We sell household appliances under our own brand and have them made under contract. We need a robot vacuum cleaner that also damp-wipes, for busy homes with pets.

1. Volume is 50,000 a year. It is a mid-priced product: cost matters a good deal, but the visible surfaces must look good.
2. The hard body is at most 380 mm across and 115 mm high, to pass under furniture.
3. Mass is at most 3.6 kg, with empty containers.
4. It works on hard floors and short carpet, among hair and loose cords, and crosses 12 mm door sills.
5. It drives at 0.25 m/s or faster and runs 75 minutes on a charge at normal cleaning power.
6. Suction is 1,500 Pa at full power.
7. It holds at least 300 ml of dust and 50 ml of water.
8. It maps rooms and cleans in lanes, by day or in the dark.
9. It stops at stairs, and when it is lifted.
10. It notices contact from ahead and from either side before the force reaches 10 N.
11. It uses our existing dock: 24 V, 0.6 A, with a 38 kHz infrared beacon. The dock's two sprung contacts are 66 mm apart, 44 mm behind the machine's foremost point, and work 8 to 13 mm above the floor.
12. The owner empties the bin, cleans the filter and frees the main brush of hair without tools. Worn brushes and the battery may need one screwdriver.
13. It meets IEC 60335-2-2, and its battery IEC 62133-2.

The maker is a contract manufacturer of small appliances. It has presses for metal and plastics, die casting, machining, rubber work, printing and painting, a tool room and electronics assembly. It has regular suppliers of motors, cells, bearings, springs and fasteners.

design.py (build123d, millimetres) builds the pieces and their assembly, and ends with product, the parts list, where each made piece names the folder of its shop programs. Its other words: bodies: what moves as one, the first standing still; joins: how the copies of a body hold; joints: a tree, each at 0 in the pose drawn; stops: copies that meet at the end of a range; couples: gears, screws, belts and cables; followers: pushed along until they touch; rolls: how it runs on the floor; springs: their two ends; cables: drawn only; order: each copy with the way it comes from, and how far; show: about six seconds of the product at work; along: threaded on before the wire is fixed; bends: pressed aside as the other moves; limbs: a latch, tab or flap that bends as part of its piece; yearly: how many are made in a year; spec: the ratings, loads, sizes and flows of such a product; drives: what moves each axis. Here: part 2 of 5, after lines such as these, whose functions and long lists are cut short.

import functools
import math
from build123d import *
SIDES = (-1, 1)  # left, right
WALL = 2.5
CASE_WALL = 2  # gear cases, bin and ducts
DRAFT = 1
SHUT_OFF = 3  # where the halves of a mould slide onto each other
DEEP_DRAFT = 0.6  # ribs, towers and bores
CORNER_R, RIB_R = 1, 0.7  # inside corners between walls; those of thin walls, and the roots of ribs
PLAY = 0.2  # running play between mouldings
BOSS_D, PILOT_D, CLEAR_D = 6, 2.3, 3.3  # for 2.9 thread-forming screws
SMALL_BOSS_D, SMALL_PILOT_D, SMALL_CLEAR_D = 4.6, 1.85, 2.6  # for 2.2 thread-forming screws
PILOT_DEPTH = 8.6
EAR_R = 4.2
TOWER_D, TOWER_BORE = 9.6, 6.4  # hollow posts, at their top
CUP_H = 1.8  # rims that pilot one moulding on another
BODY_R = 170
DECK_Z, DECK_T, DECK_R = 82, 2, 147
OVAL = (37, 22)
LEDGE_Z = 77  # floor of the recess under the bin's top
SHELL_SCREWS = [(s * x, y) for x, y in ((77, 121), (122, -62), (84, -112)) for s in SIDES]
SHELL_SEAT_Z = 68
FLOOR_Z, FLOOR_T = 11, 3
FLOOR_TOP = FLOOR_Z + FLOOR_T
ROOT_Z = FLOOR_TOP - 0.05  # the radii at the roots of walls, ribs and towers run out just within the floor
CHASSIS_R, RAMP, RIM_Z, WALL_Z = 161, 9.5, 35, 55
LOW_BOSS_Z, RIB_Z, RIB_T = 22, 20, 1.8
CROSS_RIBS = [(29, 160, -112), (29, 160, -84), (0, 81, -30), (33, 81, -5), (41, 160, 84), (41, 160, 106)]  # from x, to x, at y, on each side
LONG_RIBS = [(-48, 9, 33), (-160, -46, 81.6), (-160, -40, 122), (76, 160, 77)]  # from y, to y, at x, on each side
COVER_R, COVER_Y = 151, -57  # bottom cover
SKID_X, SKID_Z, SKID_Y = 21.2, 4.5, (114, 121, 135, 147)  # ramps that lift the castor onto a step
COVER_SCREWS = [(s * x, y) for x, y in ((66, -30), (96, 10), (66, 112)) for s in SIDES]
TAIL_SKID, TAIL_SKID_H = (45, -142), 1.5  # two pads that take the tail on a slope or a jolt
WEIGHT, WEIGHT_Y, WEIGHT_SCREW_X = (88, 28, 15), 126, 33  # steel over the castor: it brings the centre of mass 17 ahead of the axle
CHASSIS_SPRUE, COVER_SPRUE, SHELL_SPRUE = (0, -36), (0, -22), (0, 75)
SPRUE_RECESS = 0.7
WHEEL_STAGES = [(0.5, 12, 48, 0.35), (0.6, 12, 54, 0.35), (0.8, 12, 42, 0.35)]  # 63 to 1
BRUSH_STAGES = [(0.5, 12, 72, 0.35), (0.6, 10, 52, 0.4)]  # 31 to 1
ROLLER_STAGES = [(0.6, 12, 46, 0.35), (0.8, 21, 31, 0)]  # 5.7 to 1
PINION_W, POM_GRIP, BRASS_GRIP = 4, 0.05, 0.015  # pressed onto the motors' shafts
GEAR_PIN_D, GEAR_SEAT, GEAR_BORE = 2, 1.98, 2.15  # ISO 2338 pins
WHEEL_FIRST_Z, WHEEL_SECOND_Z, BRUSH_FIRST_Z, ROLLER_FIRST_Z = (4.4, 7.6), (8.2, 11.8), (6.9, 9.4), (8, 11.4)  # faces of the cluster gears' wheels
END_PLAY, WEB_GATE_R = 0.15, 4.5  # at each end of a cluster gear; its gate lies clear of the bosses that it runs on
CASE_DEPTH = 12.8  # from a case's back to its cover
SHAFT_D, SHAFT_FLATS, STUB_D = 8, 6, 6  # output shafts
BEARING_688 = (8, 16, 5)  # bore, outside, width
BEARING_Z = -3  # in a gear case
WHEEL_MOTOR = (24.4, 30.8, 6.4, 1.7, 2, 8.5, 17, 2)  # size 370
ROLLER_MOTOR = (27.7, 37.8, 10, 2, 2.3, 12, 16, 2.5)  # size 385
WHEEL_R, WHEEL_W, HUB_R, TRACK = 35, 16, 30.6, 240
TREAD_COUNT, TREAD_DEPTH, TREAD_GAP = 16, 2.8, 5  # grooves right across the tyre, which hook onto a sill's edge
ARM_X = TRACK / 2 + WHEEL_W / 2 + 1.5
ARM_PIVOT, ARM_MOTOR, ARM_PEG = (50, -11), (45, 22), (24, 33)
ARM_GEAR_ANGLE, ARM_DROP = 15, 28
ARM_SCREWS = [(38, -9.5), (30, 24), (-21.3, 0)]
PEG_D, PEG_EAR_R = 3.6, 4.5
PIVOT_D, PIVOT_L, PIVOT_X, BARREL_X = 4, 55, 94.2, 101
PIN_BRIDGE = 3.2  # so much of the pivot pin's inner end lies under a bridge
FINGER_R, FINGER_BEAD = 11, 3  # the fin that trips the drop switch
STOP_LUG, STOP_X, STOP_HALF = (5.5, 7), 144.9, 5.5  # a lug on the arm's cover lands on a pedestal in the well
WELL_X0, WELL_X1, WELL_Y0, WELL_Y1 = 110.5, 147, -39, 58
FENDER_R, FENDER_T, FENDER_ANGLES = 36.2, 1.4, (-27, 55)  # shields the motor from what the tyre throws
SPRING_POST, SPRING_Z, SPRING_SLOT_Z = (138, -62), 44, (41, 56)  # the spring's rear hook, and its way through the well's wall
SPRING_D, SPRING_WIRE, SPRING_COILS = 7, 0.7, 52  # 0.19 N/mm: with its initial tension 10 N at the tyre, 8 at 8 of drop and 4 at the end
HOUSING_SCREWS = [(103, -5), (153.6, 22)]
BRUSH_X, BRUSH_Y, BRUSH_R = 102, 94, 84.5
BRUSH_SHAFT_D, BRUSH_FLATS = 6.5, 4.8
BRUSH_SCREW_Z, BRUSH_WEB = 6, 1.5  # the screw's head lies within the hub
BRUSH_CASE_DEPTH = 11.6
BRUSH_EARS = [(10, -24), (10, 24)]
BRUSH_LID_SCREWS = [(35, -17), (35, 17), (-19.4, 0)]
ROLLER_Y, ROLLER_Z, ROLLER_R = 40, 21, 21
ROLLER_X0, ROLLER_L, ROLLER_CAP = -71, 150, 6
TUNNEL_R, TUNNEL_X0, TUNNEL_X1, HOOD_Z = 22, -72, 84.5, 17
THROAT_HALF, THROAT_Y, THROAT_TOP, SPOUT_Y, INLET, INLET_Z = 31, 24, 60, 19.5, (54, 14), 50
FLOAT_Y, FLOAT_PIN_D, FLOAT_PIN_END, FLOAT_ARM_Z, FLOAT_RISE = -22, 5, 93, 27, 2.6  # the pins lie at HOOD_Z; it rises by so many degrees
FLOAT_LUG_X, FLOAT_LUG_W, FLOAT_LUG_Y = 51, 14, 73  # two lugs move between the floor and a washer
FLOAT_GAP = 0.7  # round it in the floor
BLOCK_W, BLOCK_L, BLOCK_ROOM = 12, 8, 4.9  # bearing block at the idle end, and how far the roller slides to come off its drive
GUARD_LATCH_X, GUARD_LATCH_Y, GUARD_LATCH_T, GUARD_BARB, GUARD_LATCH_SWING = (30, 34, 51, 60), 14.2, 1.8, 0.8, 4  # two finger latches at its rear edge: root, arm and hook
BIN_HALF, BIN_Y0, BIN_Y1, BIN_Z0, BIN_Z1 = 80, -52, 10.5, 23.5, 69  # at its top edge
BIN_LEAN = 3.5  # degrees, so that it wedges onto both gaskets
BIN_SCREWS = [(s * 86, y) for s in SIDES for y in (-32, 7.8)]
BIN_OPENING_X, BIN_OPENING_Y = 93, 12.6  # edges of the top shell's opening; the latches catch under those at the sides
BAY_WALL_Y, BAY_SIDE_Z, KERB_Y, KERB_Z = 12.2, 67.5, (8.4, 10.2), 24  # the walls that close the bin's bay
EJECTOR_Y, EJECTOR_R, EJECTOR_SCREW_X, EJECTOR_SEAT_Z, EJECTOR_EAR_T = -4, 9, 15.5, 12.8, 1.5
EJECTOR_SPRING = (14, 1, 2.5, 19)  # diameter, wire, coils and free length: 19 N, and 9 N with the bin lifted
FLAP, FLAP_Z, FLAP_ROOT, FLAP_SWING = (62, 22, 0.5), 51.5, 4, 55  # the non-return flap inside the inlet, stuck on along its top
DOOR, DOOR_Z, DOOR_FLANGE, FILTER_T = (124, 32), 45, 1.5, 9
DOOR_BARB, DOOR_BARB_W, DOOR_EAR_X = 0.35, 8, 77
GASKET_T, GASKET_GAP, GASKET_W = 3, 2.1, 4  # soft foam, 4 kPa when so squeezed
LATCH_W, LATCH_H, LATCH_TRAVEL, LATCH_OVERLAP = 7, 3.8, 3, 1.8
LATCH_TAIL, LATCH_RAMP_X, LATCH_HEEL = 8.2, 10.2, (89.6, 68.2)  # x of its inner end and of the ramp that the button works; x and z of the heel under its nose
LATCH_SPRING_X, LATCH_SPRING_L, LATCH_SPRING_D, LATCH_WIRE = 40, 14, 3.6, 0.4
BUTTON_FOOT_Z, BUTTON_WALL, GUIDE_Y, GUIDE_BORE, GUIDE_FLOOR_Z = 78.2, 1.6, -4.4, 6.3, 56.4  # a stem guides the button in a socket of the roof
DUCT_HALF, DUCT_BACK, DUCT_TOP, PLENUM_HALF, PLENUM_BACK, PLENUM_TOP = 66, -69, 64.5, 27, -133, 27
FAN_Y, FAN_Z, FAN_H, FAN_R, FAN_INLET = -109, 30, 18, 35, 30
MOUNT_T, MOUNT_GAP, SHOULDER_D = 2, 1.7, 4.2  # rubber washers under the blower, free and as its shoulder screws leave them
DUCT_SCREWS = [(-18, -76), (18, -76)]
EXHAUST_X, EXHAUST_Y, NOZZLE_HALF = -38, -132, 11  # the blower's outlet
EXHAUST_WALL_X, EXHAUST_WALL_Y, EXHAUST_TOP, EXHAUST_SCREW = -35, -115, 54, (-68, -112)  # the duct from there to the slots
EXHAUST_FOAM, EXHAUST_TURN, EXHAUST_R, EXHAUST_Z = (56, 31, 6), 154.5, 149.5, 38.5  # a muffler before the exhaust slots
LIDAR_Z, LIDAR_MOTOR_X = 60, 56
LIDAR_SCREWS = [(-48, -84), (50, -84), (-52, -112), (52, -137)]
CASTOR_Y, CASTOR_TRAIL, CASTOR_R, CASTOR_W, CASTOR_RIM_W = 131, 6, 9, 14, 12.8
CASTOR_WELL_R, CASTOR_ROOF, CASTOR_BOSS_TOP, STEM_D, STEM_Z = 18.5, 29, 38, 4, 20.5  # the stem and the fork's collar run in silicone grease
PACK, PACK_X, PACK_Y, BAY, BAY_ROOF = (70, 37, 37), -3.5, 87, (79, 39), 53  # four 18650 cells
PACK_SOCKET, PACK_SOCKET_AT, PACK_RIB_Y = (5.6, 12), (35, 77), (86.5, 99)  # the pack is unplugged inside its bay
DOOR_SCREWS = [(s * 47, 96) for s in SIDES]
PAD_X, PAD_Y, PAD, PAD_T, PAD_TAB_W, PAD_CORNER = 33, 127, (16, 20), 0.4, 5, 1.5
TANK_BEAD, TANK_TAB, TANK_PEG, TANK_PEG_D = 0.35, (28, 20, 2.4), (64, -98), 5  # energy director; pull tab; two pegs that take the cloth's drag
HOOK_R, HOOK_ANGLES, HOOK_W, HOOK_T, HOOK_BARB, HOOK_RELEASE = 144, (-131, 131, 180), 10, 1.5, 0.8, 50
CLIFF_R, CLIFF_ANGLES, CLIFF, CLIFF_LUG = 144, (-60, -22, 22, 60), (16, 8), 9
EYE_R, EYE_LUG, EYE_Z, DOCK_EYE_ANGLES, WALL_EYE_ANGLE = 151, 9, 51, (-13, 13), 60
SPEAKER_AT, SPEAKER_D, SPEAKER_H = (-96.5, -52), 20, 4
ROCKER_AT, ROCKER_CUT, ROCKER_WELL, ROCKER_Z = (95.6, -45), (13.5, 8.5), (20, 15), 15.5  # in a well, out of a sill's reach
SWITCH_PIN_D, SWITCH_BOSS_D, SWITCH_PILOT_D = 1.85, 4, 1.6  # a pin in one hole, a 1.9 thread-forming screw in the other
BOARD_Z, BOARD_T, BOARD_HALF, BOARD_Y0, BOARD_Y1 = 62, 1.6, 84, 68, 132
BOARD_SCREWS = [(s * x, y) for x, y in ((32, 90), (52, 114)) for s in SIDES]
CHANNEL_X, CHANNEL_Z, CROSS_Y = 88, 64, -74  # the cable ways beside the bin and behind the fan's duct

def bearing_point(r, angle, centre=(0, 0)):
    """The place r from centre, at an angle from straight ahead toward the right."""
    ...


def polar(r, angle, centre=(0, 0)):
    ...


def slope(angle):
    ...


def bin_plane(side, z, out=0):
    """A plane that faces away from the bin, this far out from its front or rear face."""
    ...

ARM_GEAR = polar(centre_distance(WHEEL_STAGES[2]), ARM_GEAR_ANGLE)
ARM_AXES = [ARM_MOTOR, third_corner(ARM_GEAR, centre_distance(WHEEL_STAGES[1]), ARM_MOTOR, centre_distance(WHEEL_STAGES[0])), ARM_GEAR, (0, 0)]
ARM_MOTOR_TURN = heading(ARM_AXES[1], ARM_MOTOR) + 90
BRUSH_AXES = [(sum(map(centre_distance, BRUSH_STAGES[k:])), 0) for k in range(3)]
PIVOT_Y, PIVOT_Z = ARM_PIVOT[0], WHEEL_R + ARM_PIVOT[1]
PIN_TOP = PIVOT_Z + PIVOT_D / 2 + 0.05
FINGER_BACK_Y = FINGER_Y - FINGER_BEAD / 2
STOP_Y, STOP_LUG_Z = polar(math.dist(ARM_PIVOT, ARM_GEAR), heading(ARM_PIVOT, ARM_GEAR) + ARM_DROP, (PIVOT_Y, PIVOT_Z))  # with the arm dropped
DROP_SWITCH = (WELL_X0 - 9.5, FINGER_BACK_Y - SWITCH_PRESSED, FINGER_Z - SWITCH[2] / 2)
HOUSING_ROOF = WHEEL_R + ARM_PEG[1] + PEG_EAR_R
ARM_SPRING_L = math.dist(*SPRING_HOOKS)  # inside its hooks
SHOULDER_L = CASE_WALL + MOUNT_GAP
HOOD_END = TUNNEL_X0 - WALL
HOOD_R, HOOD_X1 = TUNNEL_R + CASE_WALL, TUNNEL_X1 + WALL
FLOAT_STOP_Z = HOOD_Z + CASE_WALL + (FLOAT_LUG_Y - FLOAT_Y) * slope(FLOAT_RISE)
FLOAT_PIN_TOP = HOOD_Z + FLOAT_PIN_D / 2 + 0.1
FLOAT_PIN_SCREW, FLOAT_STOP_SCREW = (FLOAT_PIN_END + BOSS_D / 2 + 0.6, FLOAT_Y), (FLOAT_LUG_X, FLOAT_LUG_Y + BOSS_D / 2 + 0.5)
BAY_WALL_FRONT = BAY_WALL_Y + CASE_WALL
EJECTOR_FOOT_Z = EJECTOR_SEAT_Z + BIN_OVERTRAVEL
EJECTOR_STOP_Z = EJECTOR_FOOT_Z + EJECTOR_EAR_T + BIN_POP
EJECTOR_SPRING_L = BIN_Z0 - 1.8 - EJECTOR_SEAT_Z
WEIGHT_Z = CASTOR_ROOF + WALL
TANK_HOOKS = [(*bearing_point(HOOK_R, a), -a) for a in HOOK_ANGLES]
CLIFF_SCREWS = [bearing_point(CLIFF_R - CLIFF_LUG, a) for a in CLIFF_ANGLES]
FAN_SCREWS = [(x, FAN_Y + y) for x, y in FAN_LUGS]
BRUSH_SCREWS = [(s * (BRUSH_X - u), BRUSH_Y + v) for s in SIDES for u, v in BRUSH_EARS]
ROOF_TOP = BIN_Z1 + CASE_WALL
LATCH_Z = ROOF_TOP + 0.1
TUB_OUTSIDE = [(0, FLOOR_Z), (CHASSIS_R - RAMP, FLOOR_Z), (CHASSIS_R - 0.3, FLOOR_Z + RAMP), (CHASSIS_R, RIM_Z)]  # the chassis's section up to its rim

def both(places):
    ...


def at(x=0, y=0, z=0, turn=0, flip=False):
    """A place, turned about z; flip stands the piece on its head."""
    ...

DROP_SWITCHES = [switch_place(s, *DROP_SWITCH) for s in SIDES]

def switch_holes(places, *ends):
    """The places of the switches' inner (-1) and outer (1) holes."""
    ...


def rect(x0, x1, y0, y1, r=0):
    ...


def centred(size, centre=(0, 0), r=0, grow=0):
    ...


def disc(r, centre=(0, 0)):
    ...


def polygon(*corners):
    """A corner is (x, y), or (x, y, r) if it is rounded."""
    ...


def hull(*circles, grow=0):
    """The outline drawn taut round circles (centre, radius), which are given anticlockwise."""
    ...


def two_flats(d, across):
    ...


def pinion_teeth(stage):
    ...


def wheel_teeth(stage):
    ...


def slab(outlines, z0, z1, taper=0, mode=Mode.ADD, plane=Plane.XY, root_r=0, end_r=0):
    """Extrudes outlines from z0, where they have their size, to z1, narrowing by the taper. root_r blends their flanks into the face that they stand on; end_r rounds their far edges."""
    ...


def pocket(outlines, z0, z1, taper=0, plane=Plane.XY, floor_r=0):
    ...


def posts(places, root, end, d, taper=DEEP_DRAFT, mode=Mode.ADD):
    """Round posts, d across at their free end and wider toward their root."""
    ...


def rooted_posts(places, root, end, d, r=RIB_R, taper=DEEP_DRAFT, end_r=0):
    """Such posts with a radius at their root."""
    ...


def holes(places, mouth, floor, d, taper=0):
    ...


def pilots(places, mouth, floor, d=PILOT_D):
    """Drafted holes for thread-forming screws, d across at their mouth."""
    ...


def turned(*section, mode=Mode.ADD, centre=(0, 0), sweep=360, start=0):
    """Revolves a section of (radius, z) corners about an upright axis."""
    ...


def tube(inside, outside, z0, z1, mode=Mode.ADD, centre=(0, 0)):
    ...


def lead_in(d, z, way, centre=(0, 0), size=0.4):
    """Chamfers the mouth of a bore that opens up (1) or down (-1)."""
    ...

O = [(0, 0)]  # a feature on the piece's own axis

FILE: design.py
def make_bin_button():
    """Its two wedges draw the latches in, and their side thrusts cancel."""
    foot, top = BUTTON_FOOT_Z, DECK_Z + 0.2
    under, tip = top - BUTTON_WALL, LATCH_Z + LATCH_TRAVEL
    tip_x = LATCH_RAMP_X + LATCH_H - LATCH_TRAVEL
    with BuildPart() as button:
        slab(centred(OVAL, r=OVAL[1] / 2 - 0.3), foot, top, DEEP_DRAFT)
        fillet(button.faces().sort_by(Axis.Z)[-1].edges(), 0.6)
        slab([rect(-4, 4, s * (OVAL[1] / 2 - 1.5), s * (OVAL[1] / 2 + 1)) for s in SIDES], foot - 1.4, foot)
        pocket(centred(OVAL, r=OVAL[1] / 2 - 0.3 - BUTTON_WALL, grow=-BUTTON_WALL), foot - 1.4, under, DRAFT)
        slab([rect(s * (tip_x - LATCH_TRAVEL - 0.5), s * (tip_x + 2.5), -1.1, 1.1) for s in SIDES], under, tip, DEEP_DRAFT)
        pocket([polygon((s * tip_x, tip), (s * (tip_x - 4), tip + 4), (s * (tip_x - 4), tip)) for s in SIDES], -2, 2, plane=Plane.XZ)
        slab([centred(size, (0, GUIDE_Y)) for size in ((GUIDE_BORE + 0.1, 1.6), (1.6, GUIDE_BORE + 0.1))], under, GUIDE_FLOOR_Z + LATCH_TRAVEL + 0.3, DEEP_DRAFT)
    return button.part


def make_bin_latch():
    """The right latch; turned half round it is the left one."""
    top, nose, (heel_x, heel_z) = LATCH_Z + LATCH_H, BIN_OPENING_X + LATCH_OVERLAP, LATCH_HEEL
    ramp_foot, half = LATCH_RAMP_X + LATCH_H, LATCH_SPRING_D / 2 + PLAY
    with BuildPart() as latch:
        slab(rect(LATCH_TAIL, nose, -LATCH_W / 2, LATCH_W / 2, 0.8), top, heel_z, DEEP_DRAFT)
        pocket([rect(0, heel_x, heel_z, LATCH_Z), polygon((heel_x + 2, heel_z), (nose, heel_z), (nose, top - 0.5))], -LATCH_W, LATCH_W, plane=Plane.XZ)  # a long lead-in
        pocket([rect(ramp_foot - 0.5, ramp_foot + LATCH_TRAVEL, -1.5, 1.5), rect(LATCH_SPRING_X - 3.5, LATCH_SPRING_X + LATCH_SPRING_L, -half, half)], top, LATCH_Z, DEEP_DRAFT)
        pocket(polygon((LATCH_RAMP_X, top), (ramp_foot, LATCH_Z), (ramp_foot, top)), -1.4, 1.4, plane=Plane.XZ)
    return latch.part


def make_bin_roof():
    guide, socket, socket_top = LATCH_W / 2 + PLAY, [(0, GUIDE_Y)], DECK_Z + 0.2 - BUTTON_WALL - LATCH_TRAVEL
    with BuildPart() as roof:
        slab(rect(-BIN_HALF, BIN_HALF, BIN_Y0, BIN_Y1, 6), BIN_Z1, ROOF_TOP)
        slab(rect(2 - BIN_OPENING_X, BIN_OPENING_X - 2, BIN_SCREWS[0][1] - 4, BIN_SCREWS[1][1] + 4, 4), BIN_Z1, ROOF_TOP)
        pocket([rect(s * (LATCH_HEEL[0] - LATCH_TRAVEL - 0.3), s * BIN_OPENING_X, -guide, guide) for s in SIDES], ROOF_TOP, BIN_Z1)
        slab([rect(s * (OVAL[0] / 2 + 2), s * BIN_HALF, t * guide, t * (guide + 1.5)) for s in SIDES for t in SIDES], ROOF_TOP, ROOF_TOP + 3)
        slab([rect(s * (LATCH_SPRING_X - 2.5), s * LATCH_SPRING_X, -1.7, 1.7) for s in SIDES], ROOF_TOP, ROOF_TOP + 3)  # the springs' seats
        rear, front = BIN_Y0 + CASE_WALL + 1.2, BIN_Y1 - CASE_WALL - 1.2
        slab([centred((2 * BIN_HALF - 14, 1.4), (0, y)) for y in (rear, (rear + GUIDE_Y) / 2, GUIDE_Y, front)], BIN_Z1, BIN_Z1 - 6, DEEP_DRAFT)  # ribs; the outer ones locate it for welding
        posts(socket, ROOF_TOP, socket_top, GUIDE_BORE + 2.8)  # its top is the button's stop
        posts(socket, BIN_Z1, GUIDE_FLOOR_Z - 1.4, GUIDE_BORE + 2.8)
        holes(socket, socket_top, GUIDE_FLOOR_Z, GUIDE_BORE, DEEP_DRAFT)
        holes(BIN_SCREWS, ROOF_TOP, BIN_Z1, CLEAR_D)
    return roof.part


@functools.cache
def bin_solid(inset=0):
    with BuildPart() as solid:
        slab(rect(-BIN_HALF + inset, BIN_HALF - inset, BIN_Y0 + inset, BIN_Y1 - inset, 6 - inset), BIN_Z1, BIN_Z0 + inset, BIN_LEAN, end_r=CORNER_R + CASE_WALL - inset)
    return solid.part


def make_bin_tub():
    with BuildPart() as tub:
        add(bin_solid())
        add(bin_solid(CASE_WALL), mode=Mode.SUBTRACT)
        pocket(centred(INLET, r=3, grow=0.3), 1, -3, BIN_LEAN + 1.5, bin_plane(1, INLET_Z))
        pocket(centred(DOOR, r=3), 0, -3, BIN_LEAN + 1, bin_plane(-1, DOOR_Z))
    return tub.part


def make_bin_door():
    """The emptying door, which holds the filter behind a grid; its flange lies on z = 0 and ends in an ear for a finger."""
    back, edge = DOOR_FLANGE - FILTER_T, DOOR[1] / 2 - CASE_WALL * slope(BIN_LEAN + 1)
    with BuildPart() as door:
        slab(rect(-DOOR[0] / 2 - 2.5, DOOR_EAR_X, -DOOR[1] / 2 - 2.5, DOOR[1] / 2 + 2.5, 5), 0, DOOR_FLANGE)
        slab(centred(DOOR, r=2.8, grow=-0.25), 0, back - 1.5, DRAFT)
        for s in SIDES:  # barbs with a ramp each way
            barb = polygon((s * (edge - 0.4), 0.65 - CASE_WALL), (s * (edge + DOOR_BARB), -CASE_WALL - 0.65), (s * (edge - 0.4), -CASE_WALL - 2.6))
            slab(barb, -DOOR_BARB_W / 2, DOOR_BARB_W / 2, plane=Plane.YZ)
        pocket(centred(DOOR, r=1.5, grow=-1.8), DOOR_FLANGE, back, DEEP_DRAFT)
        pocket([centred((17, 11), (19.4 * (i - 2.5), 6.3 * s), 1) for i in range(6) for s in SIDES], back, back - 1.5)
    return door.part


def gasket(size):
    with BuildPart() as seal:
        slab(centred(size, r=3 + GASKET_W, grow=GASKET_W), 0, GASKET_T)
        pocket(centred(size, r=3), 0, GASKET_T)
    return seal.part


def make_inlet_gasket():
    return gasket(INLET)


def make_outlet_gasket():
    """Bears on the filter's frame and on the door's flange, so that no air passes between them."""
    return gasket((DOOR[0] - 7, DOOR[1] - 7))


def coil_spring(d, wire, length):
    with BuildPart() as spring:
        tube(d - 2 * wire, d, 0, length)
    return spring.part


def make_latch_spring():
    return coil_spring(LATCH_SPRING_D, LATCH_WIRE, LATCH_SPRING_L)


def make_bin_flap():
    """The air bends it inward; at rest it lies on the leaning wall and keeps the dirt in."""
    with BuildPart() as flap:
        slab(centred(FLAP[:2], r=2), 0, FLAP[2])
    return flap.part


def ejector_outline(grow=0):
    ears = [(s * EJECTOR_SCREW_X, EJECTOR_Y) for s in SIDES]
    return hull((ears[0], BOSS_D / 2 + 2), ((0, EJECTOR_Y), EJECTOR_R), (ears[1], BOSS_D / 2 + 2), ((0, EJECTOR_Y), EJECTOR_R), grow=grow)


def make_bin_ejector():
    """A sprung hat under the bin, which slides on two posts; when the latches let go it lifts the bin's edge above the deck."""
    middle = [(0, EJECTOR_Y)]
    with BuildPart() as hat:
        slab(ejector_outline(), EJECTOR_FOOT_Z, EJECTOR_FOOT_Z + EJECTOR_EAR_T)
        posts(middle, EJECTOR_FOOT_Z + EJECTOR_EAR_T, BIN_Z0, 2 * EJECTOR_R - 0.5)
        holes(middle, EJECTOR_FOOT_Z, EJECTOR_SEAT_Z + EJECTOR_SPRING_L, EJECTOR_SPRING[0] + 0.5, DEEP_DRAFT)
        holes(both([(EJECTOR_SCREW_X, EJECTOR_Y)]), EJECTOR_FOOT_Z, BIN_Z0, BOSS_D + 0.6)
    return hat.part


def make_ejector_spring():
    return coil_spring(*EJECTOR_SPRING[:2], EJECTOR_SPRING_L)


def make_bay_wall():
    """Closes the front of the bin's bay. It carries the inlet's gasket and the boot, and its ribs locate the bin."""
    half, top, seat = BIN_HALF + 0.1, LEDGE_Z - CASE_WALL - 0.1, bin_plane(1, INLET_Z)
    with BuildPart() as wall:
        slab([rect(x - 0.7, x + 0.7, KERB_Z + 1, BIN_Z1 - 2) for s in SIDES for x in (s * 42, s * 70)], -BAY_WALL_Y, 0, DEEP_DRAFT, plane=Plane.XZ)
        pocket(centred((2 * BIN_HALF, 2 * BIN_Z1)), PLAY, -BIN_Y1, plane=seat)
        slab(rect(-half, half, FLOOR_TOP, top, CORNER_R), -BAY_WALL_FRONT, -BAY_WALL_Y, plane=Plane.XZ)
        slab(rect(-half, half, KERB_Z + 0.1, KERB_Z + 1.7), -BAY_WALL_Y, -KERB_Y[0] - 0.2, DEEP_DRAFT, plane=Plane.XZ)  # lies over the kerb
        slab(centred(INLET, r=3 + GASKET_W, grow=GASKET_W + 0.5), GASKET_GAP, GASKET_GAP + CASE_WALL, plane=seat)
        pocket(centred(INLET, (0, INLET_Z), 3, 0.3), -KERB_Y[0], -BAY_WALL_FRONT, DRAFT, Plane.XZ)
        pocket([rect(s * (GUARD_LATCH_X[0] - 1), s * (GUARD_LATCH_X[3] + 2), FLOOR_TOP, KERB_Z) for s in SIDES], -BAY_WALL_FRONT, -BAY_WALL_Y, plane=Plane.XZ)
    return wall.part


# Chassis


def floor_openings():
    """The wheel wells' openings, which run on into the ramp."""
    return [rect(s * WELL_X0, s * (WELL_X1 - 0.2), WELL_Y0 + 0.3, WELL_Y1 - 0.3, 2) - stop_pedestal(s, 0.1) for s in SIDES]


def stop_pedestal(side, grow=0):
    return rect(side * (STOP_X - grow), side * (WELL_X1 + 1), STOP_Y - STOP_HALF - grow, STOP_Y + STOP_HALF + grow)


def towers(places, top, roof, hole):
    """Posts cored from below, with a roof of this thickness and a hole through it."""
    rooted_posts(places, ROOT_Z, top, TOWER_D, CORNER_R)
    holes(places, FLOOR_Z, top - roof, TOWER_BORE, DEEP_DRAFT)
    pilots(places, top, top - roof, hole)


def placed(outline, x, y, turn):
    return at(x, y, turn=turn) * outline


def cliff_openings(grow, reach=0):
    return [placed(rect(-CLIFF[0] / 2 - grow, CLIFF[0] / 2 + grow, -CLIFF[1] / 2 - grow, CLIFF[1] / 2 + grow + reach, 1), *bearing_point(CLIFF_R, a), -a) for a in CLIFF_ANGLES]


def roller_opening(grow=0):
    """For the cleaning head, its gear case, its bearing block, the hood's stirrups and the guard's latches."""
    gap, half = FLOAT_GAP + grow, HOOD_R + FLOAT_GAP + grow
    return [rect(HOOD_END - gap, HOOD_X1 + gap, ROLLER_Y - half, ROLLER_Y + half + 0.4), rect(HOOD_END - CASE_DEPTH - 4.2, HOOD_END, ROLLER_Y - 16 - grow, ROLLER_Y + 16 + grow),
            rect(HOOD_X1, BLOCK_END + gap, ROLLER_Y - BLOCK_W / 2 - 1.5 - gap, ROLLER_Y + BLOCK_W / 2 + 1.5 + gap),
            *[rect(s * (FLOAT_LUG_X - FLOAT_LUG_W / 2 - gap), s * (FLOAT_LUG_X + FLOAT_LUG_W / 2 + gap), ROLLER_Y, STIRRUP_Y + gap) for s in SIDES],
            *[rect(s * (GUARD_LATCH_X[0] - gap), s * (GUARD_LATCH_X[3] + gap), KERB_Y[1] + 0.1 - 3 * grow, ROLLER_Y) for s in SIDES]]


def hook_openings():
    return [placed(rect(-HOOK_W / 2 - 0.3, HOOK_W / 2 + 0.3, -HOOK_T / 2 - HOOK_BARB - 0.8, HOOK_T / 2), *hook) for hook in TANK_HOOKS]


def cradle():
    return hull(((PIVOT_Y, PIVOT_Z), PIVOT_D / 2 + 0.05), ((PIVOT_Y, RIM_Z + 10), PIVOT_D / 2 + 0.05 + (RIM_Z + 10 - PIVOT_Z) * slope(SHUT_OFF)))


def exhaust_cheek(side):
    return at(turn=EXHAUST_TURN) * rect(side * (EXHAUST_FOAM[0] / 2 - 0.7), side * (EXHAUST_FOAM[0] / 2 + 1.6), EXHAUST_R - 8 - 2 * side, CHASSIS_R)


def pin_windows():
    """Under the bridges that hold the pivot pins' inner ends down. Their outer face leans, since the mould's halves shut on each other there."""
    half, top = PIVOT_D / 2 + 0.35, PIVOT_X + PIN_BRIDGE
    foot = top + (PIN_TOP - FLOOR_Z) * slope(SHUT_OFF)
    with BuildPart() as windows:
        slab([rect(s * (PIVOT_X - 0.3), s * BARREL_X, PIVOT_Y - half, PIVOT_Y + half) for s in SIDES], FLOOR_Z, PIN_TOP, DEEP_DRAFT)
        slab(polygon((-foot, FLOOR_Z), (foot, FLOOR_Z), (top, PIN_TOP), (-top, PIN_TOP)), -BODY_R, BODY_R, mode=Mode.INTERSECT, plane=Plane.XZ)
    return windows.part


def snap_hook(corners, half):
    """From its side view, which begins at its root, 2 half wide there. Its flanks lean, since the mould's halves shut on each other in line with them."""
    foot, top = corners[0][1], max(z for _, z in corners)
    narrow = half - (top - foot) * slope(SHUT_OFF)
    with BuildPart() as hook:
        slab(polygon(*corners), -half, half, plane=Plane.YZ)
        slab(polygon((-half, foot), (half, foot), (narrow, top), (-narrow, top)), -BODY_R, BODY_R, mode=Mode.INTERSECT, plane=Plane.XZ)
    return hook.part


def notch(x, half, floor, top):
    return polygon((x - half, floor), (x + half, floor), (x + half + 2, top), (x - half - 2, top))

def make_chassis():
    foot_r, wall, bend = CHASSIS_R - RAMP, 2.4, 2 * CORNER_R
    inner_r = CHASSIS_R - FLOOR_T
    with BuildPart() as chassis:
        # Ribs, wheel wells and the exhaust duct, trimmed to the tub that is then turned round them
        for s in SIDES:
            slab([*[rect(s * x0, s * x1, y - RIB_T / 2, y + RIB_T / 2) for x0, x1, y in CROSS_RIBS if x0],
                  *[rect(s * x - RIB_T / 2, s * x + RIB_T / 2, y0, y1) for y0, y1, x in LONG_RIBS]], ROOT_Z, RIB_Z, DEEP_DRAFT, root_r=RIB_R)
            corners = ((WELL_X0, FINGER_BACK_Y - 0.8), (WELL_X0 - wall, FINGER_BACK_Y - 0.8), (WELL_X0 - wall, WELL_Y0 - wall, bend + wall), (WELL_X1 + wall, WELL_Y0 - wall, bend + wall),
                       (WELL_X1 + wall, WELL_Y1 - 3), (WELL_X1, WELL_Y1 - 3), (WELL_X1, WELL_Y0, bend), (WELL_X0, WELL_Y0, bend))
            well = polygon(*[(s * x, *rest) for x, *rest in corners])
            slab([well, rect(s * (WELL_X0 - wall), s * (WELL_X1 + wall), WELL_Y1 + 1, WELL_Y1 + 1 + wall)], ROOT_Z, RIM_Z, DEEP_DRAFT, root_r=CORNER_R)
            slab(rect(s * (SPRING_POST[0] - 1.1), s * (SPRING_POST[0] + 1.1), SPRING_POST[1], WELL_Y0 - 1), ROOT_Z, RIM_Z, DEEP_DRAFT, root_r=RIB_R)  # takes the spring's pull
            slab(rect(s * (SPRING_POST[0] - SPRING_D / 2), s * (SPRING_POST[0] + SPRING_D / 2), WELL_Y0 - wall + 0.25, WELL_Y0 - 0.25), RIM_Z, SPRING_SLOT_Z[0], DEEP_DRAFT)
            slab(stop_pedestal(s), FLOOR_TOP - 1, STOP_LUG_Z - STOP_LUG[1] / 2, DEEP_DRAFT)
        slab([rect(-x1, x1, y - RIB_T / 2, y + RIB_T / 2) for x0, x1, y in CROSS_RIBS if not x0], ROOT_Z, RIB_Z, DEEP_DRAFT, root_r=RIB_R)
        rooted_posts(both(HOUSING_SCREWS), ROOT_Z, RIM_Z, BOSS_D)
        boss_x, boss_y = HOUSING_SCREWS[1]  # a web joins this boss to the well
        slab([rect(s * (WELL_X1 + 1), s * boss_x, boss_y - 2.2, boss_y + 2.2) for s in SIDES], ROOT_Z, RIM_Z, DEEP_DRAFT)
        x, y, end_x, end_y = EXHAUST_WALL_X, EXHAUST_WALL_Y, -87.5, EXHAUST_Y - NOZZLE_HALF - 3
        walls = polygon((end_x, y), (end_x, y - wall), (x - wall, y - wall, bend), (x - wall, end_y), (x, end_y), (x, y, bend + wall))
        slab([walls, *map(exhaust_cheek, SIDES)], ROOT_Z, EXHAUST_TOP, DEEP_DRAFT, root_r=CORNER_R)
        slab(at(turn=EXHAUST_TURN) * centred((EXHAUST_FOAM[0], RIB_T), (0, EXHAUST_R + 1)), ROOT_Z, EXHAUST_Z - EXHAUST_FOAM[1] / 2, DEEP_DRAFT, root_r=RIB_R)  # the foam's sill
        pocket(rect(EXHAUST_X - 2.5, EXHAUST_WALL_X + 3, EXHAUST_Y - NOZZLE_HALF - 0.3, EXHAUST_Y + NOZZLE_HALF + 0.3), FAN_Z - 0.3, EXHAUST_TOP, -DEEP_DRAFT)
        rooted_posts(both([SPRING_POST]), ROOT_Z, SPRING_Z - SHOULDER_L / 2, BOSS_D + 1.6, CORNER_R)
        turned((0, FLOOR_Z), (foot_r - 0.5, FLOOR_Z), (CHASSIS_R - 1, FLOOR_Z + RAMP + 0.5), (CHASSIS_R - 1, WALL_Z), (0, WALL_Z), mode=Mode.INTERSECT)
        turned(*TUB_OUTSIDE, (inner_r, RIM_Z), (inner_r - 0.3, FLOOR_Z + RAMP + 1.2, bend), (foot_r - 1.2, FLOOR_TOP, bend), (0, FLOOR_TOP))
        turned((inner_r, RIM_Z), (CHASSIS_R, RIM_Z), (CHASSIS_R - 0.25, WALL_Z), (inner_r + 0.25, WALL_Z))
        low_sides = polygon((WELL_Y0 + 9, RIM_Z), (BRUSH_Y, RIM_Z), (BRUSH_Y + 3, WALL_Z), (WELL_Y0 + 6, WALL_Z))
        pocket(low_sides, -BODY_R, BODY_R, plane=Plane.YZ)
        pocket(notch(0, EXHAUST_FOAM[0] / 2 - 5, RIM_Z, WALL_Z), -EXHAUST_R, -BODY_R, plane=Plane.XZ.rotated((0, 0, EXHAUST_TURN)))
        pocket([notch(bearing_point(CHASSIS_R, a)[0], 11, RIM_Z + 3, WALL_Z) for a in DOCK_EYE_ANGLES], -100, -BODY_R, plane=Plane.XZ)

        # Battery bay and castor well, both open below
        slab(centred(BAY, (0, PACK_Y), 4, CASE_WALL), ROOT_Z, BAY_ROOF + CASE_WALL, DEEP_DRAFT, root_r=RIB_R, end_r=CORNER_R + CASE_WALL)
        pocket(centred(BAY, (0, PACK_Y), 2), FLOOR_Z, BAY_ROOF, DEEP_DRAFT, floor_r=CORNER_R)
        slab([rect(PACK_X + PACK[0] / 2 + 0.1, BAY[0] / 2 + 0.5, y - 0.9, y + 0.9) for y in PACK_RIB_Y], BAY_ROOF, RIM_Z - 8, DEEP_DRAFT)
        pocket(centred(PACK_SOCKET, PACK_SOCKET_AT, grow=0.1), BAY_ROOF, BAY_ROOF + CASE_WALL)
        rooted_posts([(0, CASTOR_Y)], ROOT_Z, WEIGHT_Z, 2 * (CASTOR_WELL_R + CASE_WALL), RIB_R, DRAFT, CORNER_R + CASE_WALL)
        posts([(0, CASTOR_Y)], CASTOR_ROOF, CASTOR_BOSS_TOP, STEM_D + 4.4)
        pocket(disc(CASTOR_WELL_R + (CASTOR_ROOF - FLOOR_Z) * slope(DRAFT), (0, CASTOR_Y)), FLOOR_Z, CASTOR_ROOF, DRAFT, floor_r=CORNER_R)
        holes([(0, CASTOR_Y)], CASTOR_ROOF, CASTOR_BOSS_TOP, STEM_D + 0.1, DEEP_DRAFT)

        # Bin bay with its kerb, and the opening for the cleaning head, which cuts into the roots beside it
        side, rear, lip, front = BIN_HALF + 0.3, BIN_Y0 - 3, BAY_WALL_FRONT + 0.1, ROLLER_Y - HOOD_R - FLOAT_GAP
        for s in SIDES:
            corners = ((side, front), (side, rear, bend), (DUCT_HALF + 1, rear), (DUCT_HALF + 1, rear - 2.8), (side + 2.8, rear - 2.8, bend + 2.8), (side + 2.8, front))
            slab(polygon(*[(s * x, *rest) for x, *rest in corners]), ROOT_Z, BAY_SIDE_Z, DEEP_DRAFT, root_r=CORNER_R)
        slab(rect(-side - 1, side + 1, *KERB_Y), ROOT_Z, KERB_Z, DEEP_DRAFT, root_r=RIB_R)
        pocket(roller_opening(), FLOOR_TOP + CORNER_R, FLOOR_Z)

        # Cradles of the pivot pins, the wheels' openings and the drop switches' pins
        slab([rect(s * (BARREL_X - 0.1), s * (PIVOT_X - 2), PIVOT_Y - 3.8, PIVOT_Y + 4.4) for s in SIDES], FLOOR_TOP, PIN_TOP + WALL, DEEP_DRAFT)
        add(pin_windows(), mode=Mode.SUBTRACT)
        for s in SIDES:
            pocket(cradle(), s * (PIVOT_X + PIN_BRIDGE), s * CHASSIS_R, plane=Plane.YZ)
        pocket(floor_openings(), RIM_Z - 12, FLOOR_Z - 1, DEEP_DRAFT)
        posts(switch_holes(DROP_SWITCHES, -1), FLOOR_TOP, DROP_SWITCH[2], SWITCH_BOSS_D)
        posts(switch_holes(DROP_SWITCHES, 1), FLOOR_TOP, DROP_SWITCH[2], 3.4)
        posts(switch_holes(DROP_SWITCHES, 1), DROP_SWITCH[2], DROP_SWITCH[2] + 4, SWITCH_PIN_D)
        pilots(switch_holes(DROP_SWITCHES, -1), DROP_SWITCH[2], DROP_SWITCH[2] - 5, SWITCH_PILOT_D)

        # Cradles of the cleaning head's pins
        for s in SIDES:
            slab(rect(s * (HOOD_X1 + 0.3), s * FLOAT_PIN_SCREW[0], FLOAT_Y - FLOAT_PIN_D / 2 - 1.9, FLOAT_Y + FLOAT_PIN_D / 2 + 1.9), FLOOR_TOP, FLOAT_PIN_TOP, DEEP_DRAFT)
            slot = hull(((FLOAT_Y, HOOD_Z + 0.05), FLOAT_PIN_D / 2 + 0.1), ((FLOAT_Y, RIM_Z), FLOAT_PIN_D / 2 + 0.5))
            pocket(slot, s * HOOD_X1, s * (FLOAT_PIN_END + 0.4), plane=Plane.YZ)

        # The grooves for the bay's front wall, the cable guides beside it, speaker seat, switch well and the catches of the tank
        slab([rect(s * (side - 3), s * (side + 1), lip, lip + 1.2) for s in SIDES], FLOOR_TOP, KERB_Z + 6, DEEP_DRAFT)
        slab(rect(3 - GUARD_LATCH_X[0], GUARD_LATCH_X[0] - 3, lip, front), FLOOR_TOP, HOOD_Z)
        slab([rect(s * (side - 2), s * (side + 1), KERB_Y[0], BAY_WALL_Y - 0.1) for s in SIDES], FLOOR_TOP, KERB_Z, DEEP_DRAFT)
        slab(rect(side + 1, WELL_X0 - 1, ROCKER_AT[1] - ROCKER_WELL[1] / 2 - CASE_WALL, ROCKER_AT[1] + ROCKER_WELL[1] / 2 + CASE_WALL), FLOOR_TOP, ROCKER_Z + 1.8, DRAFT)
        pocket(centred(ROCKER_WELL, ROCKER_AT, 2), FLOOR_Z, ROCKER_Z, DRAFT)
        pocket(centred(ROCKER_CUT, ROCKER_AT), ROCKER_Z + 1.8, ROCKER_Z)
        pocket(ejector_outline(0.4), FLOOR_TOP, EJECTOR_SEAT_Z)
        slab([rect(s * (CHANNEL_X + 5), s * (CHANNEL_X + 7.4), -14, -2) for s in SIDES], ROOT_Z, CHANNEL_Z, DEEP_DRAFT, root_r=CORNER_R)
        tube(SPEAKER_D + 0.3, SPEAKER_D + 3.2, FLOOR_TOP, FLOOR_TOP + 2.8, centre=SPEAKER_AT)
        slab([placed(rect(-HOOK_W / 2 - 1, HOOK_W / 2 + 1, HOOK_T / 2, HOOK_T / 2 + 1.8), *hook) for hook in TANK_HOOKS], FLOOR_TOP, LOW_BOSS_Z, DEEP_DRAFT)

        # Towers and bosses
        towers(SHELL_SCREWS, SHELL_SEAT_Z, WALL, CLEAR_D + 0.1)
        for place in SHELL_SCREWS[2:4]:  # cups that pilot the top shell
            turned((BOSS_D / 2 + 0.1, SHELL_SEAT_Z), (TOWER_D / 2, SHELL_SEAT_Z), (TOWER_D / 2 - 0.05, SHELL_SEAT_Z + CUP_H), (BOSS_D / 2 + 0.9, SHELL_SEAT_Z + CUP_H),
                   (BOSS_D / 2 + 0.15, SHELL_SEAT_Z + CUP_H - 1), centre=place)
        towers([EXHAUST_SCREW], EXHAUST_TOP, PILOT_DEPTH, PILOT_D)
        towers(LIDAR_SCREWS, LIDAR_Z, PILOT_DEPTH, PILOT_D)
        towers(BOARD_SCREWS[2:], BOARD_Z, PILOT_DEPTH, PILOT_D)
        posts(both([FLOAT_PIN_SCREW]), FLOOR_TOP, FLOAT_PIN_TOP, BOSS_D)
        posts(both([FLOAT_STOP_SCREW]), FLOOR_TOP, FLOAT_STOP_Z, BOSS_D)
        posts(both([(EJECTOR_SCREW_X, EJECTOR_Y)]), EJECTOR_SEAT_Z, EJECTOR_STOP_Z, BOSS_D)
        rooted_posts(both([(WEIGHT_SCREW_X, WEIGHT_Y)]), ROOT_Z, WEIGHT_Z, BOSS_D)
        posts(both([TAIL_SKID]), FLOOR_Z, FLOOR_Z - TAIL_SKID_H, 2, 50)
        posts([CHASSIS_SPRUE], FLOOR_Z, FLOOR_Z - TAIL_SKID_H, 5.6, DRAFT)  # the sprue's stub pilots the bottom cover
        holes([CHASSIS_SPRUE], FLOOR_TOP, FLOOR_TOP - 1, 3, 30)
        rooted_posts(CLIFF_SCREWS + BRUSH_SCREWS + DOOR_SCREWS, ROOT_Z, LOW_BOSS_Z, BOSS_D)
        rooted_posts(COVER_SCREWS, ROOT_Z, LOW_BOSS_Z - 0.5, BOSS_D)
        posts(BOARD_SCREWS[:2], BAY_ROOF + CASE_WALL, BOARD_Z, BOSS_D)
        rooted_posts(DUCT_SCREWS, ROOT_Z, PLENUM_TOP - CASE_WALL, BOSS_D)
        rooted_posts(FAN_SCREWS, ROOT_Z, FAN_Z - MOUNT_GAP, BOSS_D + 1.6)
        pilots(CLIFF_SCREWS + BRUSH_SCREWS, LOW_BOSS_Z, LOW_BOSS_Z - PILOT_DEPTH)
        pilots(COVER_SCREWS, FLOOR_Z, FLOOR_Z + PILOT_DEPTH)
        pilots(DOOR_SCREWS, FLOOR_Z, FLOOR_Z + PILOT_DEPTH, SMALL_PILOT_D)  # the same screws as the side brushes', for one screwdriver
        pilots(BOARD_SCREWS[:2], BOARD_Z, BAY_ROOF)
        pilots(DUCT_SCREWS, PLENUM_TOP - CASE_WALL, FLOOR_TOP)
        pilots(FAN_SCREWS, FAN_Z - MOUNT_GAP, FLOOR_TOP)
        pilots(both(HOUSING_SCREWS[:1]), RIM_Z, FLOOR_TOP + 2)
        pilots(both(HOUSING_SCREWS[1:]), RIM_Z, FLOOR_TOP + 5)  # over the ramp
        holes(both([SPRING_POST]), FLOOR_Z, SPRING_Z - 13, 3.8, DEEP_DRAFT)
        pilots(both([SPRING_POST]), SPRING_Z - SHOULDER_L / 2, SPRING_Z - 13)
        pilots(both([(WEIGHT_SCREW_X, WEIGHT_Y)]), WEIGHT_Z, FLOOR_TOP + 1)
        pilots(both([FLOAT_PIN_SCREW]), FLOAT_PIN_TOP, FLOOR_Z)
        pilots(both([FLOAT_STOP_SCREW]), FLOAT_STOP_Z, FLOOR_TOP)
        pilots(both([(EJECTOR_SCREW_X, EJECTOR_Y)]), EJECTOR_STOP_Z, FLOOR_Z)

        # Openings in the floor
        pocket([*cliff_openings(0.2), *hook_openings(),
                *[centred((PAD_TAB_W + 0.6, 1.8), (s * PAD_X, PAD_Y + t * (PAD[1] / 2 + 0.4))) for s in SIDES for t in SIDES]], FLOOR_TOP, FLOOR_Z)
        holes(both([TANK_PEG]), FLOOR_TOP, FLOOR_Z, TANK_PEG_D + 0.4)
        holes([COVER_SPRUE], FLOOR_Z, FLOOR_Z + SPRUE_RECESS, 6)
        holes(both([(BRUSH_X, BRUSH_Y)]), FLOOR_TOP, FLOOR_Z, BRUSH_SHAFT_D + 4.6)
        holes([SPEAKER_AT, *[polar(5, 60 * k, SPEAKER_AT) for k in range(6)]], FLOOR_TOP, FLOOR_Z, 3)
    return chassis.part


def door_outlines(grow=0):
    return [centred(BAY, (0, PACK_Y), 4, 1.5 + grow), *[hull((p, EAR_R), ((0.6 * p[0], PACK_Y + 4), 14), grow=grow) for p in DOOR_SCREWS]]


def make_bottom_cover():
    """Closes the underside flush with the battery's door and the tank's lid; it has a skid on each side of the castor."""
    under, gap = FLOOR_Z - CASE_WALL, 0.4
    with BuildPart() as cover:
        slab([rect(s * SKID_X - 0.9, s * SKID_X + 0.9, SKID_Y[0], SKID_Y[3]) for s in SIDES], under, SKID_Z, DEEP_DRAFT)
        slab(polygon(*zip(SKID_Y, (under, SKID_Z, SKID_Z, under))), -2 * SKID_X, 2 * SKID_X, mode=Mode.INTERSECT, plane=Plane.YZ)
        turned((0, under), (COVER_R - 1.6, under), (COVER_R, FLOOR_Z - 0.4), (COVER_R, FLOOR_Z), (0, FLOOR_Z), start=-90)  # its bevel continues the chassis's ramp
        pocket(rect(-BODY_R, BODY_R, -BODY_R, COVER_Y), FLOOR_Z, under)
        pocket([hull((p, TOWER_BORE / 2 + 0.6), ((1.1 * p[0], 1.1 * p[1]), TOWER_BORE / 2 + 0.6)) for p in SHELL_SCREWS[:2]], FLOOR_Z, under)
        pocket([*roller_opening(0.8), *door_outlines(gap), *cliff_openings(0.5, 10),
                hull(((0, CASTOR_Y), CASTOR_WELL_R + gap), ((0, BODY_R), CASTOR_WELL_R + gap)), rect(-62, 62, ROLLER_Y, PACK_Y - 12, 2),
                *[rect(s * WELL_X0, s * BODY_R, WELL_Y0, WELL_Y1, 2) for s in SIDES], *[centred(PAD, (s * PAD_X, PAD_Y), 2, 1.5) for s in SIDES],
                centred(ROCKER_WELL, ROCKER_AT, 2, gap),
                hull((SPEAKER_AT, 7), ((SPEAKER_AT[0], 2 * COVER_Y), 7))], FLOOR_Z, under)
        holes(both([(BRUSH_X, BRUSH_Y)]), FLOOR_Z, under, BRUSH_SHAFT_D + 5.5)
        holes(COVER_SCREWS, FLOOR_Z, under, CLEAR_D)
        holes([CHASSIS_SPRUE], FLOOR_Z, under, 6.2)
    return cover.part


# Gears and gear cases; z runs from the case's back toward its cover


def motor_pinion(stage, bore):
    with BuildPart() as pinion:
        slab(pinion_teeth(stage), 0, PINION_W)
        holes(O, 0, PINION_W, bore)
    return pinion.part


def make_motor_pinion():
    return motor_pinion(WHEEL_STAGES[0], WHEEL_MOTOR[4] - POM_GRIP)


def make_roller_pinion():
    return motor_pinion(ROLLER_STAGES[0], ROLLER_MOTOR[4] - BRASS_GRIP)


def cluster_gear(before, after, wheel, pinion, hub):
    """The wheel of one stage and the pinion of the next; wheel, pinion and hub each span (from, to)."""
    root_r = after[0] * (after[1] / 2 - 1.25)
    with BuildPart() as gear:
        slab(wheel_teeth(before), *wheel)
        slab(pinion_teeth(after), *pinion)
        posts(O, *hub, 4.4, 0)
        if root_r > 6:
            turned((2.7, wheel[0] if pinion[0] < wheel[0] else wheel[1]), (root_r - 1.8, wheel[0] if pinion[0] < wheel[0] else wheel[1]),
                   (root_r - 1.7, min(pinion) if pinion[0] < wheel[0] else max(pinion)), (2.6, min(pinion) if pinion[0] < wheel[0] else max(pinion)), mode=Mode.SUBTRACT)
        holes(O, *hub, GEAR_BORE)
        for z, way in zip(hub, SIDES):
            lead_in(GEAR_BORE, z, way, size=0.3)
    return gear.part


def make_wheel_first_gear():
    return cluster_gear(*WHEEL_STAGES[:2], WHEEL_FIRST_Z, (WHEEL_FIRST_Z[1], 12.2), (WHEEL_FIRST_Z[0], CASE_DEPTH - END_PLAY))


def make_wheel_second_gear():
    return cluster_gear(*WHEEL_STAGES[1:], WHEEL_SECOND_Z, (2.5, WHEEL_SECOND_Z[0]), (CASE_WALL + END_PLAY, WHEEL_SECOND_Z[1]))


def make_brush_first_gear():
    return cluster_gear(*BRUSH_STAGES, BRUSH_FIRST_Z, (2.4, BRUSH_FIRST_Z[0]), (CASE_WALL + END_PLAY, BRUSH_FIRST_Z[1]))


def make_roller_first_gear():
    return cluster_gear(*ROLLER_STAGES, ROLLER_FIRST_Z, (2.4, ROLLER_FIRST_Z[0]), (CASE_WALL + END_PLAY, ROLLER_FIRST_Z[1]))


def output_gear(stage, end):
    """The last gear with its shaft: a seat for the 688 bearing, two flats beyond it, and a stub that runs in the cover."""
    root_r, z0, z1 = stage[0] * (stage[2] / 2 - stage[3] - 1.25), 2.7, 7.5
    with BuildPart() as gear:
        slab(wheel_teeth(stage), z0, z1)
        turned((5, z1 - 2.4), (root_r - 2.1, z1 - 2.4), (root_r - 2, z1), (4.2, z1), mode=Mode.SUBTRACT)
        posts(O, z0, CASE_WALL, SHAFT_D + 2.3, 4)
        posts(O, CASE_WALL, BEARING_Z + 0.1, SHAFT_D + 0.03, 0)
        slab(two_flats(SHAFT_D - 0.1, SHAFT_FLATS), BEARING_Z + 0.1, end, DEEP_DRAFT)
        posts(O, z1, CASE_DEPTH - 0.1, STUB_D + 1.2)
        posts(O, CASE_DEPTH - 0.1, CASE_DEPTH + CASE_WALL, STUB_D, 0)
        pilots(O, end, BEARING_Z)
        holes(O, CASE_DEPTH + CASE_WALL, BEARING_Z + 1.5, 2.8, DEEP_DRAFT)
    return gear.part


def make_wheel_output_gear():
    return output_gear(WHEEL_STAGES[2], WHEEL_WEB_Z + 0.2)


def make_roller_output_gear():
    return output_gear(ROLLER_STAGES[1], ROLLER_DRIVE_Z)


def make_brush_output_gear():
    floor, end = FLOOR_Z - LOW_BOSS_Z - 0.2, BRUSH_SCREW_Z + BRUSH_WEB - LOW_BOSS_Z
    with BuildPart() as gear:
        slab(wheel_teeth(BRUSH_STAGES[1]), 2.6, 6.2)
        posts(O, 2.6, CASE_WALL + 0.05, BRUSH_SHAFT_D + 4, 0)
        posts(O, CASE_WALL + 0.05, floor, BRUSH_SHAFT_D)
        slab(two_flats(BRUSH_SHAFT_D - 0.1, BRUSH_FLATS), floor, end)
        pilots(O, end, end + 6, SMALL_PILOT_D)
        holes(O, 6.2, end + 7.5, 2.4, DEEP_DRAFT)
    return gear.part


def motor_seat(motor, place, turn, z0, z1):
    holes([place], z0, z1, motor[2] + 0.1)
    holes([polar(s * motor[6] / 2, turn, place) for s in SIDES], z0, z1, motor[7] + 0.3)


def case_shell(circles, depth, screws):
    """A tray round the gears, with bosses for its cover."""
    slab(hull(*circles), 0, depth, DEEP_DRAFT)
    pocket(hull(*circles, grow=-1.7), depth, CASE_WALL, DEEP_DRAFT, floor_r=RIB_R)
    posts(screws, 0, depth, SMALL_BOSS_D)
    pilots(screws, depth, CASE_WALL, SMALL_PILOT_D)


def bearing_seat(root_r):
    outside = BEARING_688[1]
    rooted_posts(O, 0, BEARING_Z - 1.3, outside + 3.4, root_r)
    holes(O, CASE_WALL, BEARING_Z, outside - 0.08)
    holes(O, BEARING_Z, BEARING_Z - 1.3, outside - 2)
    lead_in(outside, CASE_WALL, 1)


def case_cover(circles, depth, screws, pins, ears=()):
    """A flat cover with blind seats for the gear pins, each given by its place and the z of its mouth."""
    slab([hull(*circles), *[disc(SMALL_BOSS_D / 2 + 0.4, p) for p in screws], *ears], depth, depth + CASE_WALL)
    for place, mouth in pins:
        posts([place], depth + CASE_WALL, depth + CASE_WALL + 1.4, 4.6)
        if mouth < depth:
            posts([place], depth, mouth, 4.6)
        holes([place], mouth, depth + 2.4, GEAR_PIN_D + 0.08)
        lead_in(GEAR_PIN_D + 0.08, mouth, -1, place)
    holes(screws, depth, depth + CASE_WALL, SMALL_CLEAR_D)


# Wheel modules

ARM_OUTLINE = [((0, 0), 20.2), (ARM_PIVOT, 7), (ARM_MOTOR, 13.5)]
WHEEL_WEB_Z = -1.5 - WHEEL_W + 2.5 + WALL  # the face of the hub's web, in the arm
ROLLER_DRIVE_Z = HOOD_END - ROLLER_X0 - 6.4  # the end of the roller's drive shaft, in its case


def peg_ear():
    return hull((ARM_PEG, PEG_EAR_R), ((ARM_PEG[0] + 3, ARM_PEG[1] - 9), PEG_EAR_R + 2))


@functools.cache
def make_right_arm_case():
    barrel_end, fender_end, bead = BARREL_X - ARM_X, WELL_X0 + 0.7 - ARM_X, polar(FINGER_R, 90, ARM_PIVOT)
    with BuildPart() as case:
        slab(peg_ear(), 0, CASE_WALL)
        case_shell(ARM_OUTLINE, CASE_DEPTH, ARM_SCREWS)
        posts([ARM_PEG], CASE_WALL, CASE_DEPTH, PEG_D)
        rooted_posts([ARM_PIVOT], 0, barrel_end, 8.8, CORNER_R)
        posts([ARM_PIVOT], CASE_WALL, CASE_DEPTH, 8)
        posts([bead], 0, barrel_end, FINGER_BEAD)
        slab(rect(bead[0] - 1.2, bead[0] + 1.2, ARM_PIVOT[1], bead[1]), 0, barrel_end, DEEP_DRAFT)
        inside, outside, foot = FENDER_R, FENDER_R + FENDER_T, RIB_R + 0.1
        turned((inside - foot, 0), (inside - foot, 0.5), (outside + foot, 0.5), (outside + foot, 0), (outside, 0, RIB_R), (outside - 0.2, fender_end), (inside + 0.2, fender_end), (inside, 0, RIB_R),
               sweep=FENDER_ANGLES[1] - FENDER_ANGLES[0], start=FENDER_ANGLES[0])
        holes([ARM_PIVOT], CASE_DEPTH, barrel_end, PIVOT_D + 0.15, DEEP_DRAFT)
        bearing_seat(CORNER_R)
        posts([ARM_AXES[1]], CASE_WALL, WHEEL_FIRST_Z[0] - END_PLAY, 5)
        posts([ARM_AXES[2]], 0, -1.9, 5)
        holes([ARM_AXES[1]], WHEEL_FIRST_Z[0] - END_PLAY, 1.1, GEAR_SEAT)
        holes([ARM_AXES[2]], CASE_WALL, -0.9, GEAR_SEAT)
        lead_in(GEAR_SEAT, WHEEL_FIRST_Z[0] - END_PLAY, 1, ARM_AXES[1], 0.3)
        lead_in(GEAR_SEAT, CASE_WALL, 1, ARM_AXES[2], 0.3)
        motor_seat(WHEEL_MOTOR, ARM_MOTOR, ARM_MOTOR_TURN, 0, CASE_WALL)
    return case.part


@functools.cache
def make_right_arm_cover():
    outside = CASE_DEPTH + CASE_WALL
    with BuildPart() as cover:
        slab(placed(centred(STOP_LUG, r=0.5), *ARM_GEAR, -ARM_DROP), outside, WELL_X1 - ARM_X - 0.3)
        case_cover(ARM_OUTLINE, CASE_DEPTH, ARM_SCREWS, [(ARM_AXES[1], CASE_DEPTH), (ARM_AXES[2], WHEEL_SECOND_Z[1] + END_PLAY)], [peg_ear()])
        posts([ARM_PIVOT], outside, WELL_X1 - ARM_X - 0.1, 8)
        posts(O, outside, outside + 1, STUB_D + 4)
        holes([ARM_PIVOT], CASE_DEPTH, WELL_X1 - ARM_X, PIVOT_D + 0.2)
        holes(O, CASE_DEPTH, outside + 1, STUB_D + PLAY)
        lead_in(STUB_D + PLAY, CASE_DEPTH, -1, size=0.3)
    return cover.part


def make_left_arm_case():
    return mirror(make_right_arm_case(), Plane.XZ)


def make_left_arm_cover():
    return mirror(make_right_arm_cover(), Plane.XZ)


def make_wheel_hub():
    """In the arm's coordinates: a cup that is open toward the gear case."""
    z0, z1, web = -1.5 - WHEEL_W, -1.5, WHEEL_WEB_Z
    with BuildPart() as hub:
        turned((0, web - WALL), (HUB_R - 4, web - WALL, CORNER_R), (HUB_R - 2.4, z0), (HUB_R - 0.2, z0), (HUB_R, z1), (HUB_R - 2, z1), (HUB_R - 2.3, web, CORNER_R), (0, web))
        posts(O, web, BEARING_Z - 1.6, SHAFT_D + 4.4)
        posts(O, web, BEARING_Z, SHAFT_D + 2.4)
        slab([at(turn=60 * k) * rect(5, HUB_R - 1.5, -0.75, 0.75) for k in range(6)], web, web + 6, DEEP_DRAFT, root_r=RIB_R)
        pocket(two_flats(SHAFT_D, SHAFT_FLATS + 0.1), BEARING_Z, web, DEEP_DRAFT)
        holes(O, web, web - WALL, CLEAR_D)
    return hub.part


def make_tyre():
    z0, z1 = -1.5 - WHEEL_W, -1.5
    with BuildPart() as tyre:
        turned((HUB_R - 0.2, z0), (WHEEL_R, z0), (WHEEL_R, z1), (HUB_R, z1))
        grooves = [at(turn=360 * (k + 0.5) / TREAD_COUNT) * rect(WHEEL_R - TREAD_DEPTH, WHEEL_R + 1, -TREAD_GAP / 2, TREAD_GAP / 2) for k in range(TREAD_COUNT)]
        pocket(grooves, z0, z1)
    return tyre.part


def housing_solid(inset=0):
    with BuildPart() as solid:
        slab(rect(WELL_X0 - 2.2 + inset, WELL_X1 + 2.4 - inset, WELL_Y0 - 2.2 + inset, WELL_Y1 + 3.5 - inset, 4 - inset), RIM_Z, HOUSING_ROOF + CASE_WALL - inset, DEEP_DRAFT,
             end_r=CORNER_R + CASE_WALL - inset)
    return solid.part


def housing_windows(side=1):
    """The motor swings in one, and the spring passes through the other."""
    with BuildPart() as windows:
        slab(rect(side * (WELL_X0 - 4.2), side * (WELL_X0 + 4), 14.7, WELL_Y1 + 1.2), RIM_Z, WHEEL_R + ARM_MOTOR[1] + WHEEL_MOTOR[0] / 2 + 1, SHUT_OFF)
        slab(centred((SPRING_D + 3, 8), (side * SPRING_POST[0], WELL_Y0)), RIM_Z, SPRING_SLOT_Z[1], SHUT_OFF)
    return windows.part


@functools.cache
def make_right_wheel_housing():
    with BuildPart() as housing:
        add(housing_solid())
        slab([hull((p, EAR_R), ((x, p[1]), EAR_R + 2.5)) for p, x in zip(HOUSING_SCREWS, (WELL_X0, WELL_X1))], RIM_Z, RIM_Z + WALL)
        add(housing_solid(CASE_WALL), mode=Mode.SUBTRACT)
        add(housing_windows(), mode=Mode.SUBTRACT)
        tongue = rect(WELL_X1 + 0.4, WELL_X1 + 4.2, PIVOT_Y - 1.9, PIVOT_Y + 1.9)  # keeps the pivot pin down and in
        slab(tongue, RIM_Z, RIM_Z + WALL)
        slab(tongue, RIM_Z, PIN_TOP, DEEP_DRAFT)
        slab(rect(PIVOT_X + PIVOT_L + 0.2, WELL_X1 + 4, PIVOT_Y - 1.5, PIVOT_Y + 1.5), PIN_TOP, PIVOT_Z - 0.8)
        holes(HOUSING_SCREWS, RIM_Z, RIM_Z + WALL, CLEAR_D)
    return housing.part


def make_left_wheel_housing():
    return mirror(make_right_wheel_housing(), Plane.YZ)

def make_arm_spring():
    return coil_spring(SPRING_D, SPRING_WIRE, ARM_SPRING_L)


# Side brushes

BRUSH_OUTLINE = [((0, 0), 18.4), (BRUSH_AXES[1], 20.8), (BRUSH_AXES[0], 13.5), (BRUSH_AXES[1], 20.8)]


def make_brush_case():
    with BuildPart() as case:
        slab([hull((p, EAR_R), ((p[0], p[1] / 2), EAR_R + 1)) for p in BRUSH_EARS], 0, CASE_WALL)
        case_shell(BRUSH_OUTLINE, BRUSH_CASE_DEPTH, BRUSH_LID_SCREWS)
        rooted_posts(O, 0, FLOOR_Z - LOW_BOSS_Z, BRUSH_SHAFT_D + 4.2, CORNER_R)
        posts([BRUSH_AXES[1]], 0, -1.6, 5)
        holes(O, CASE_WALL, FLOOR_Z - LOW_BOSS_Z, BRUSH_SHAFT_D + PLAY, DEEP_DRAFT)
        holes([BRUSH_AXES[1]], CASE_WALL, -0.5, GEAR_SEAT)
        lead_in(GEAR_SEAT, CASE_WALL, 1, BRUSH_AXES[1], 0.3)
        holes(BRUSH_EARS, 0, CASE_WALL, CLEAR_D)
    return case.part
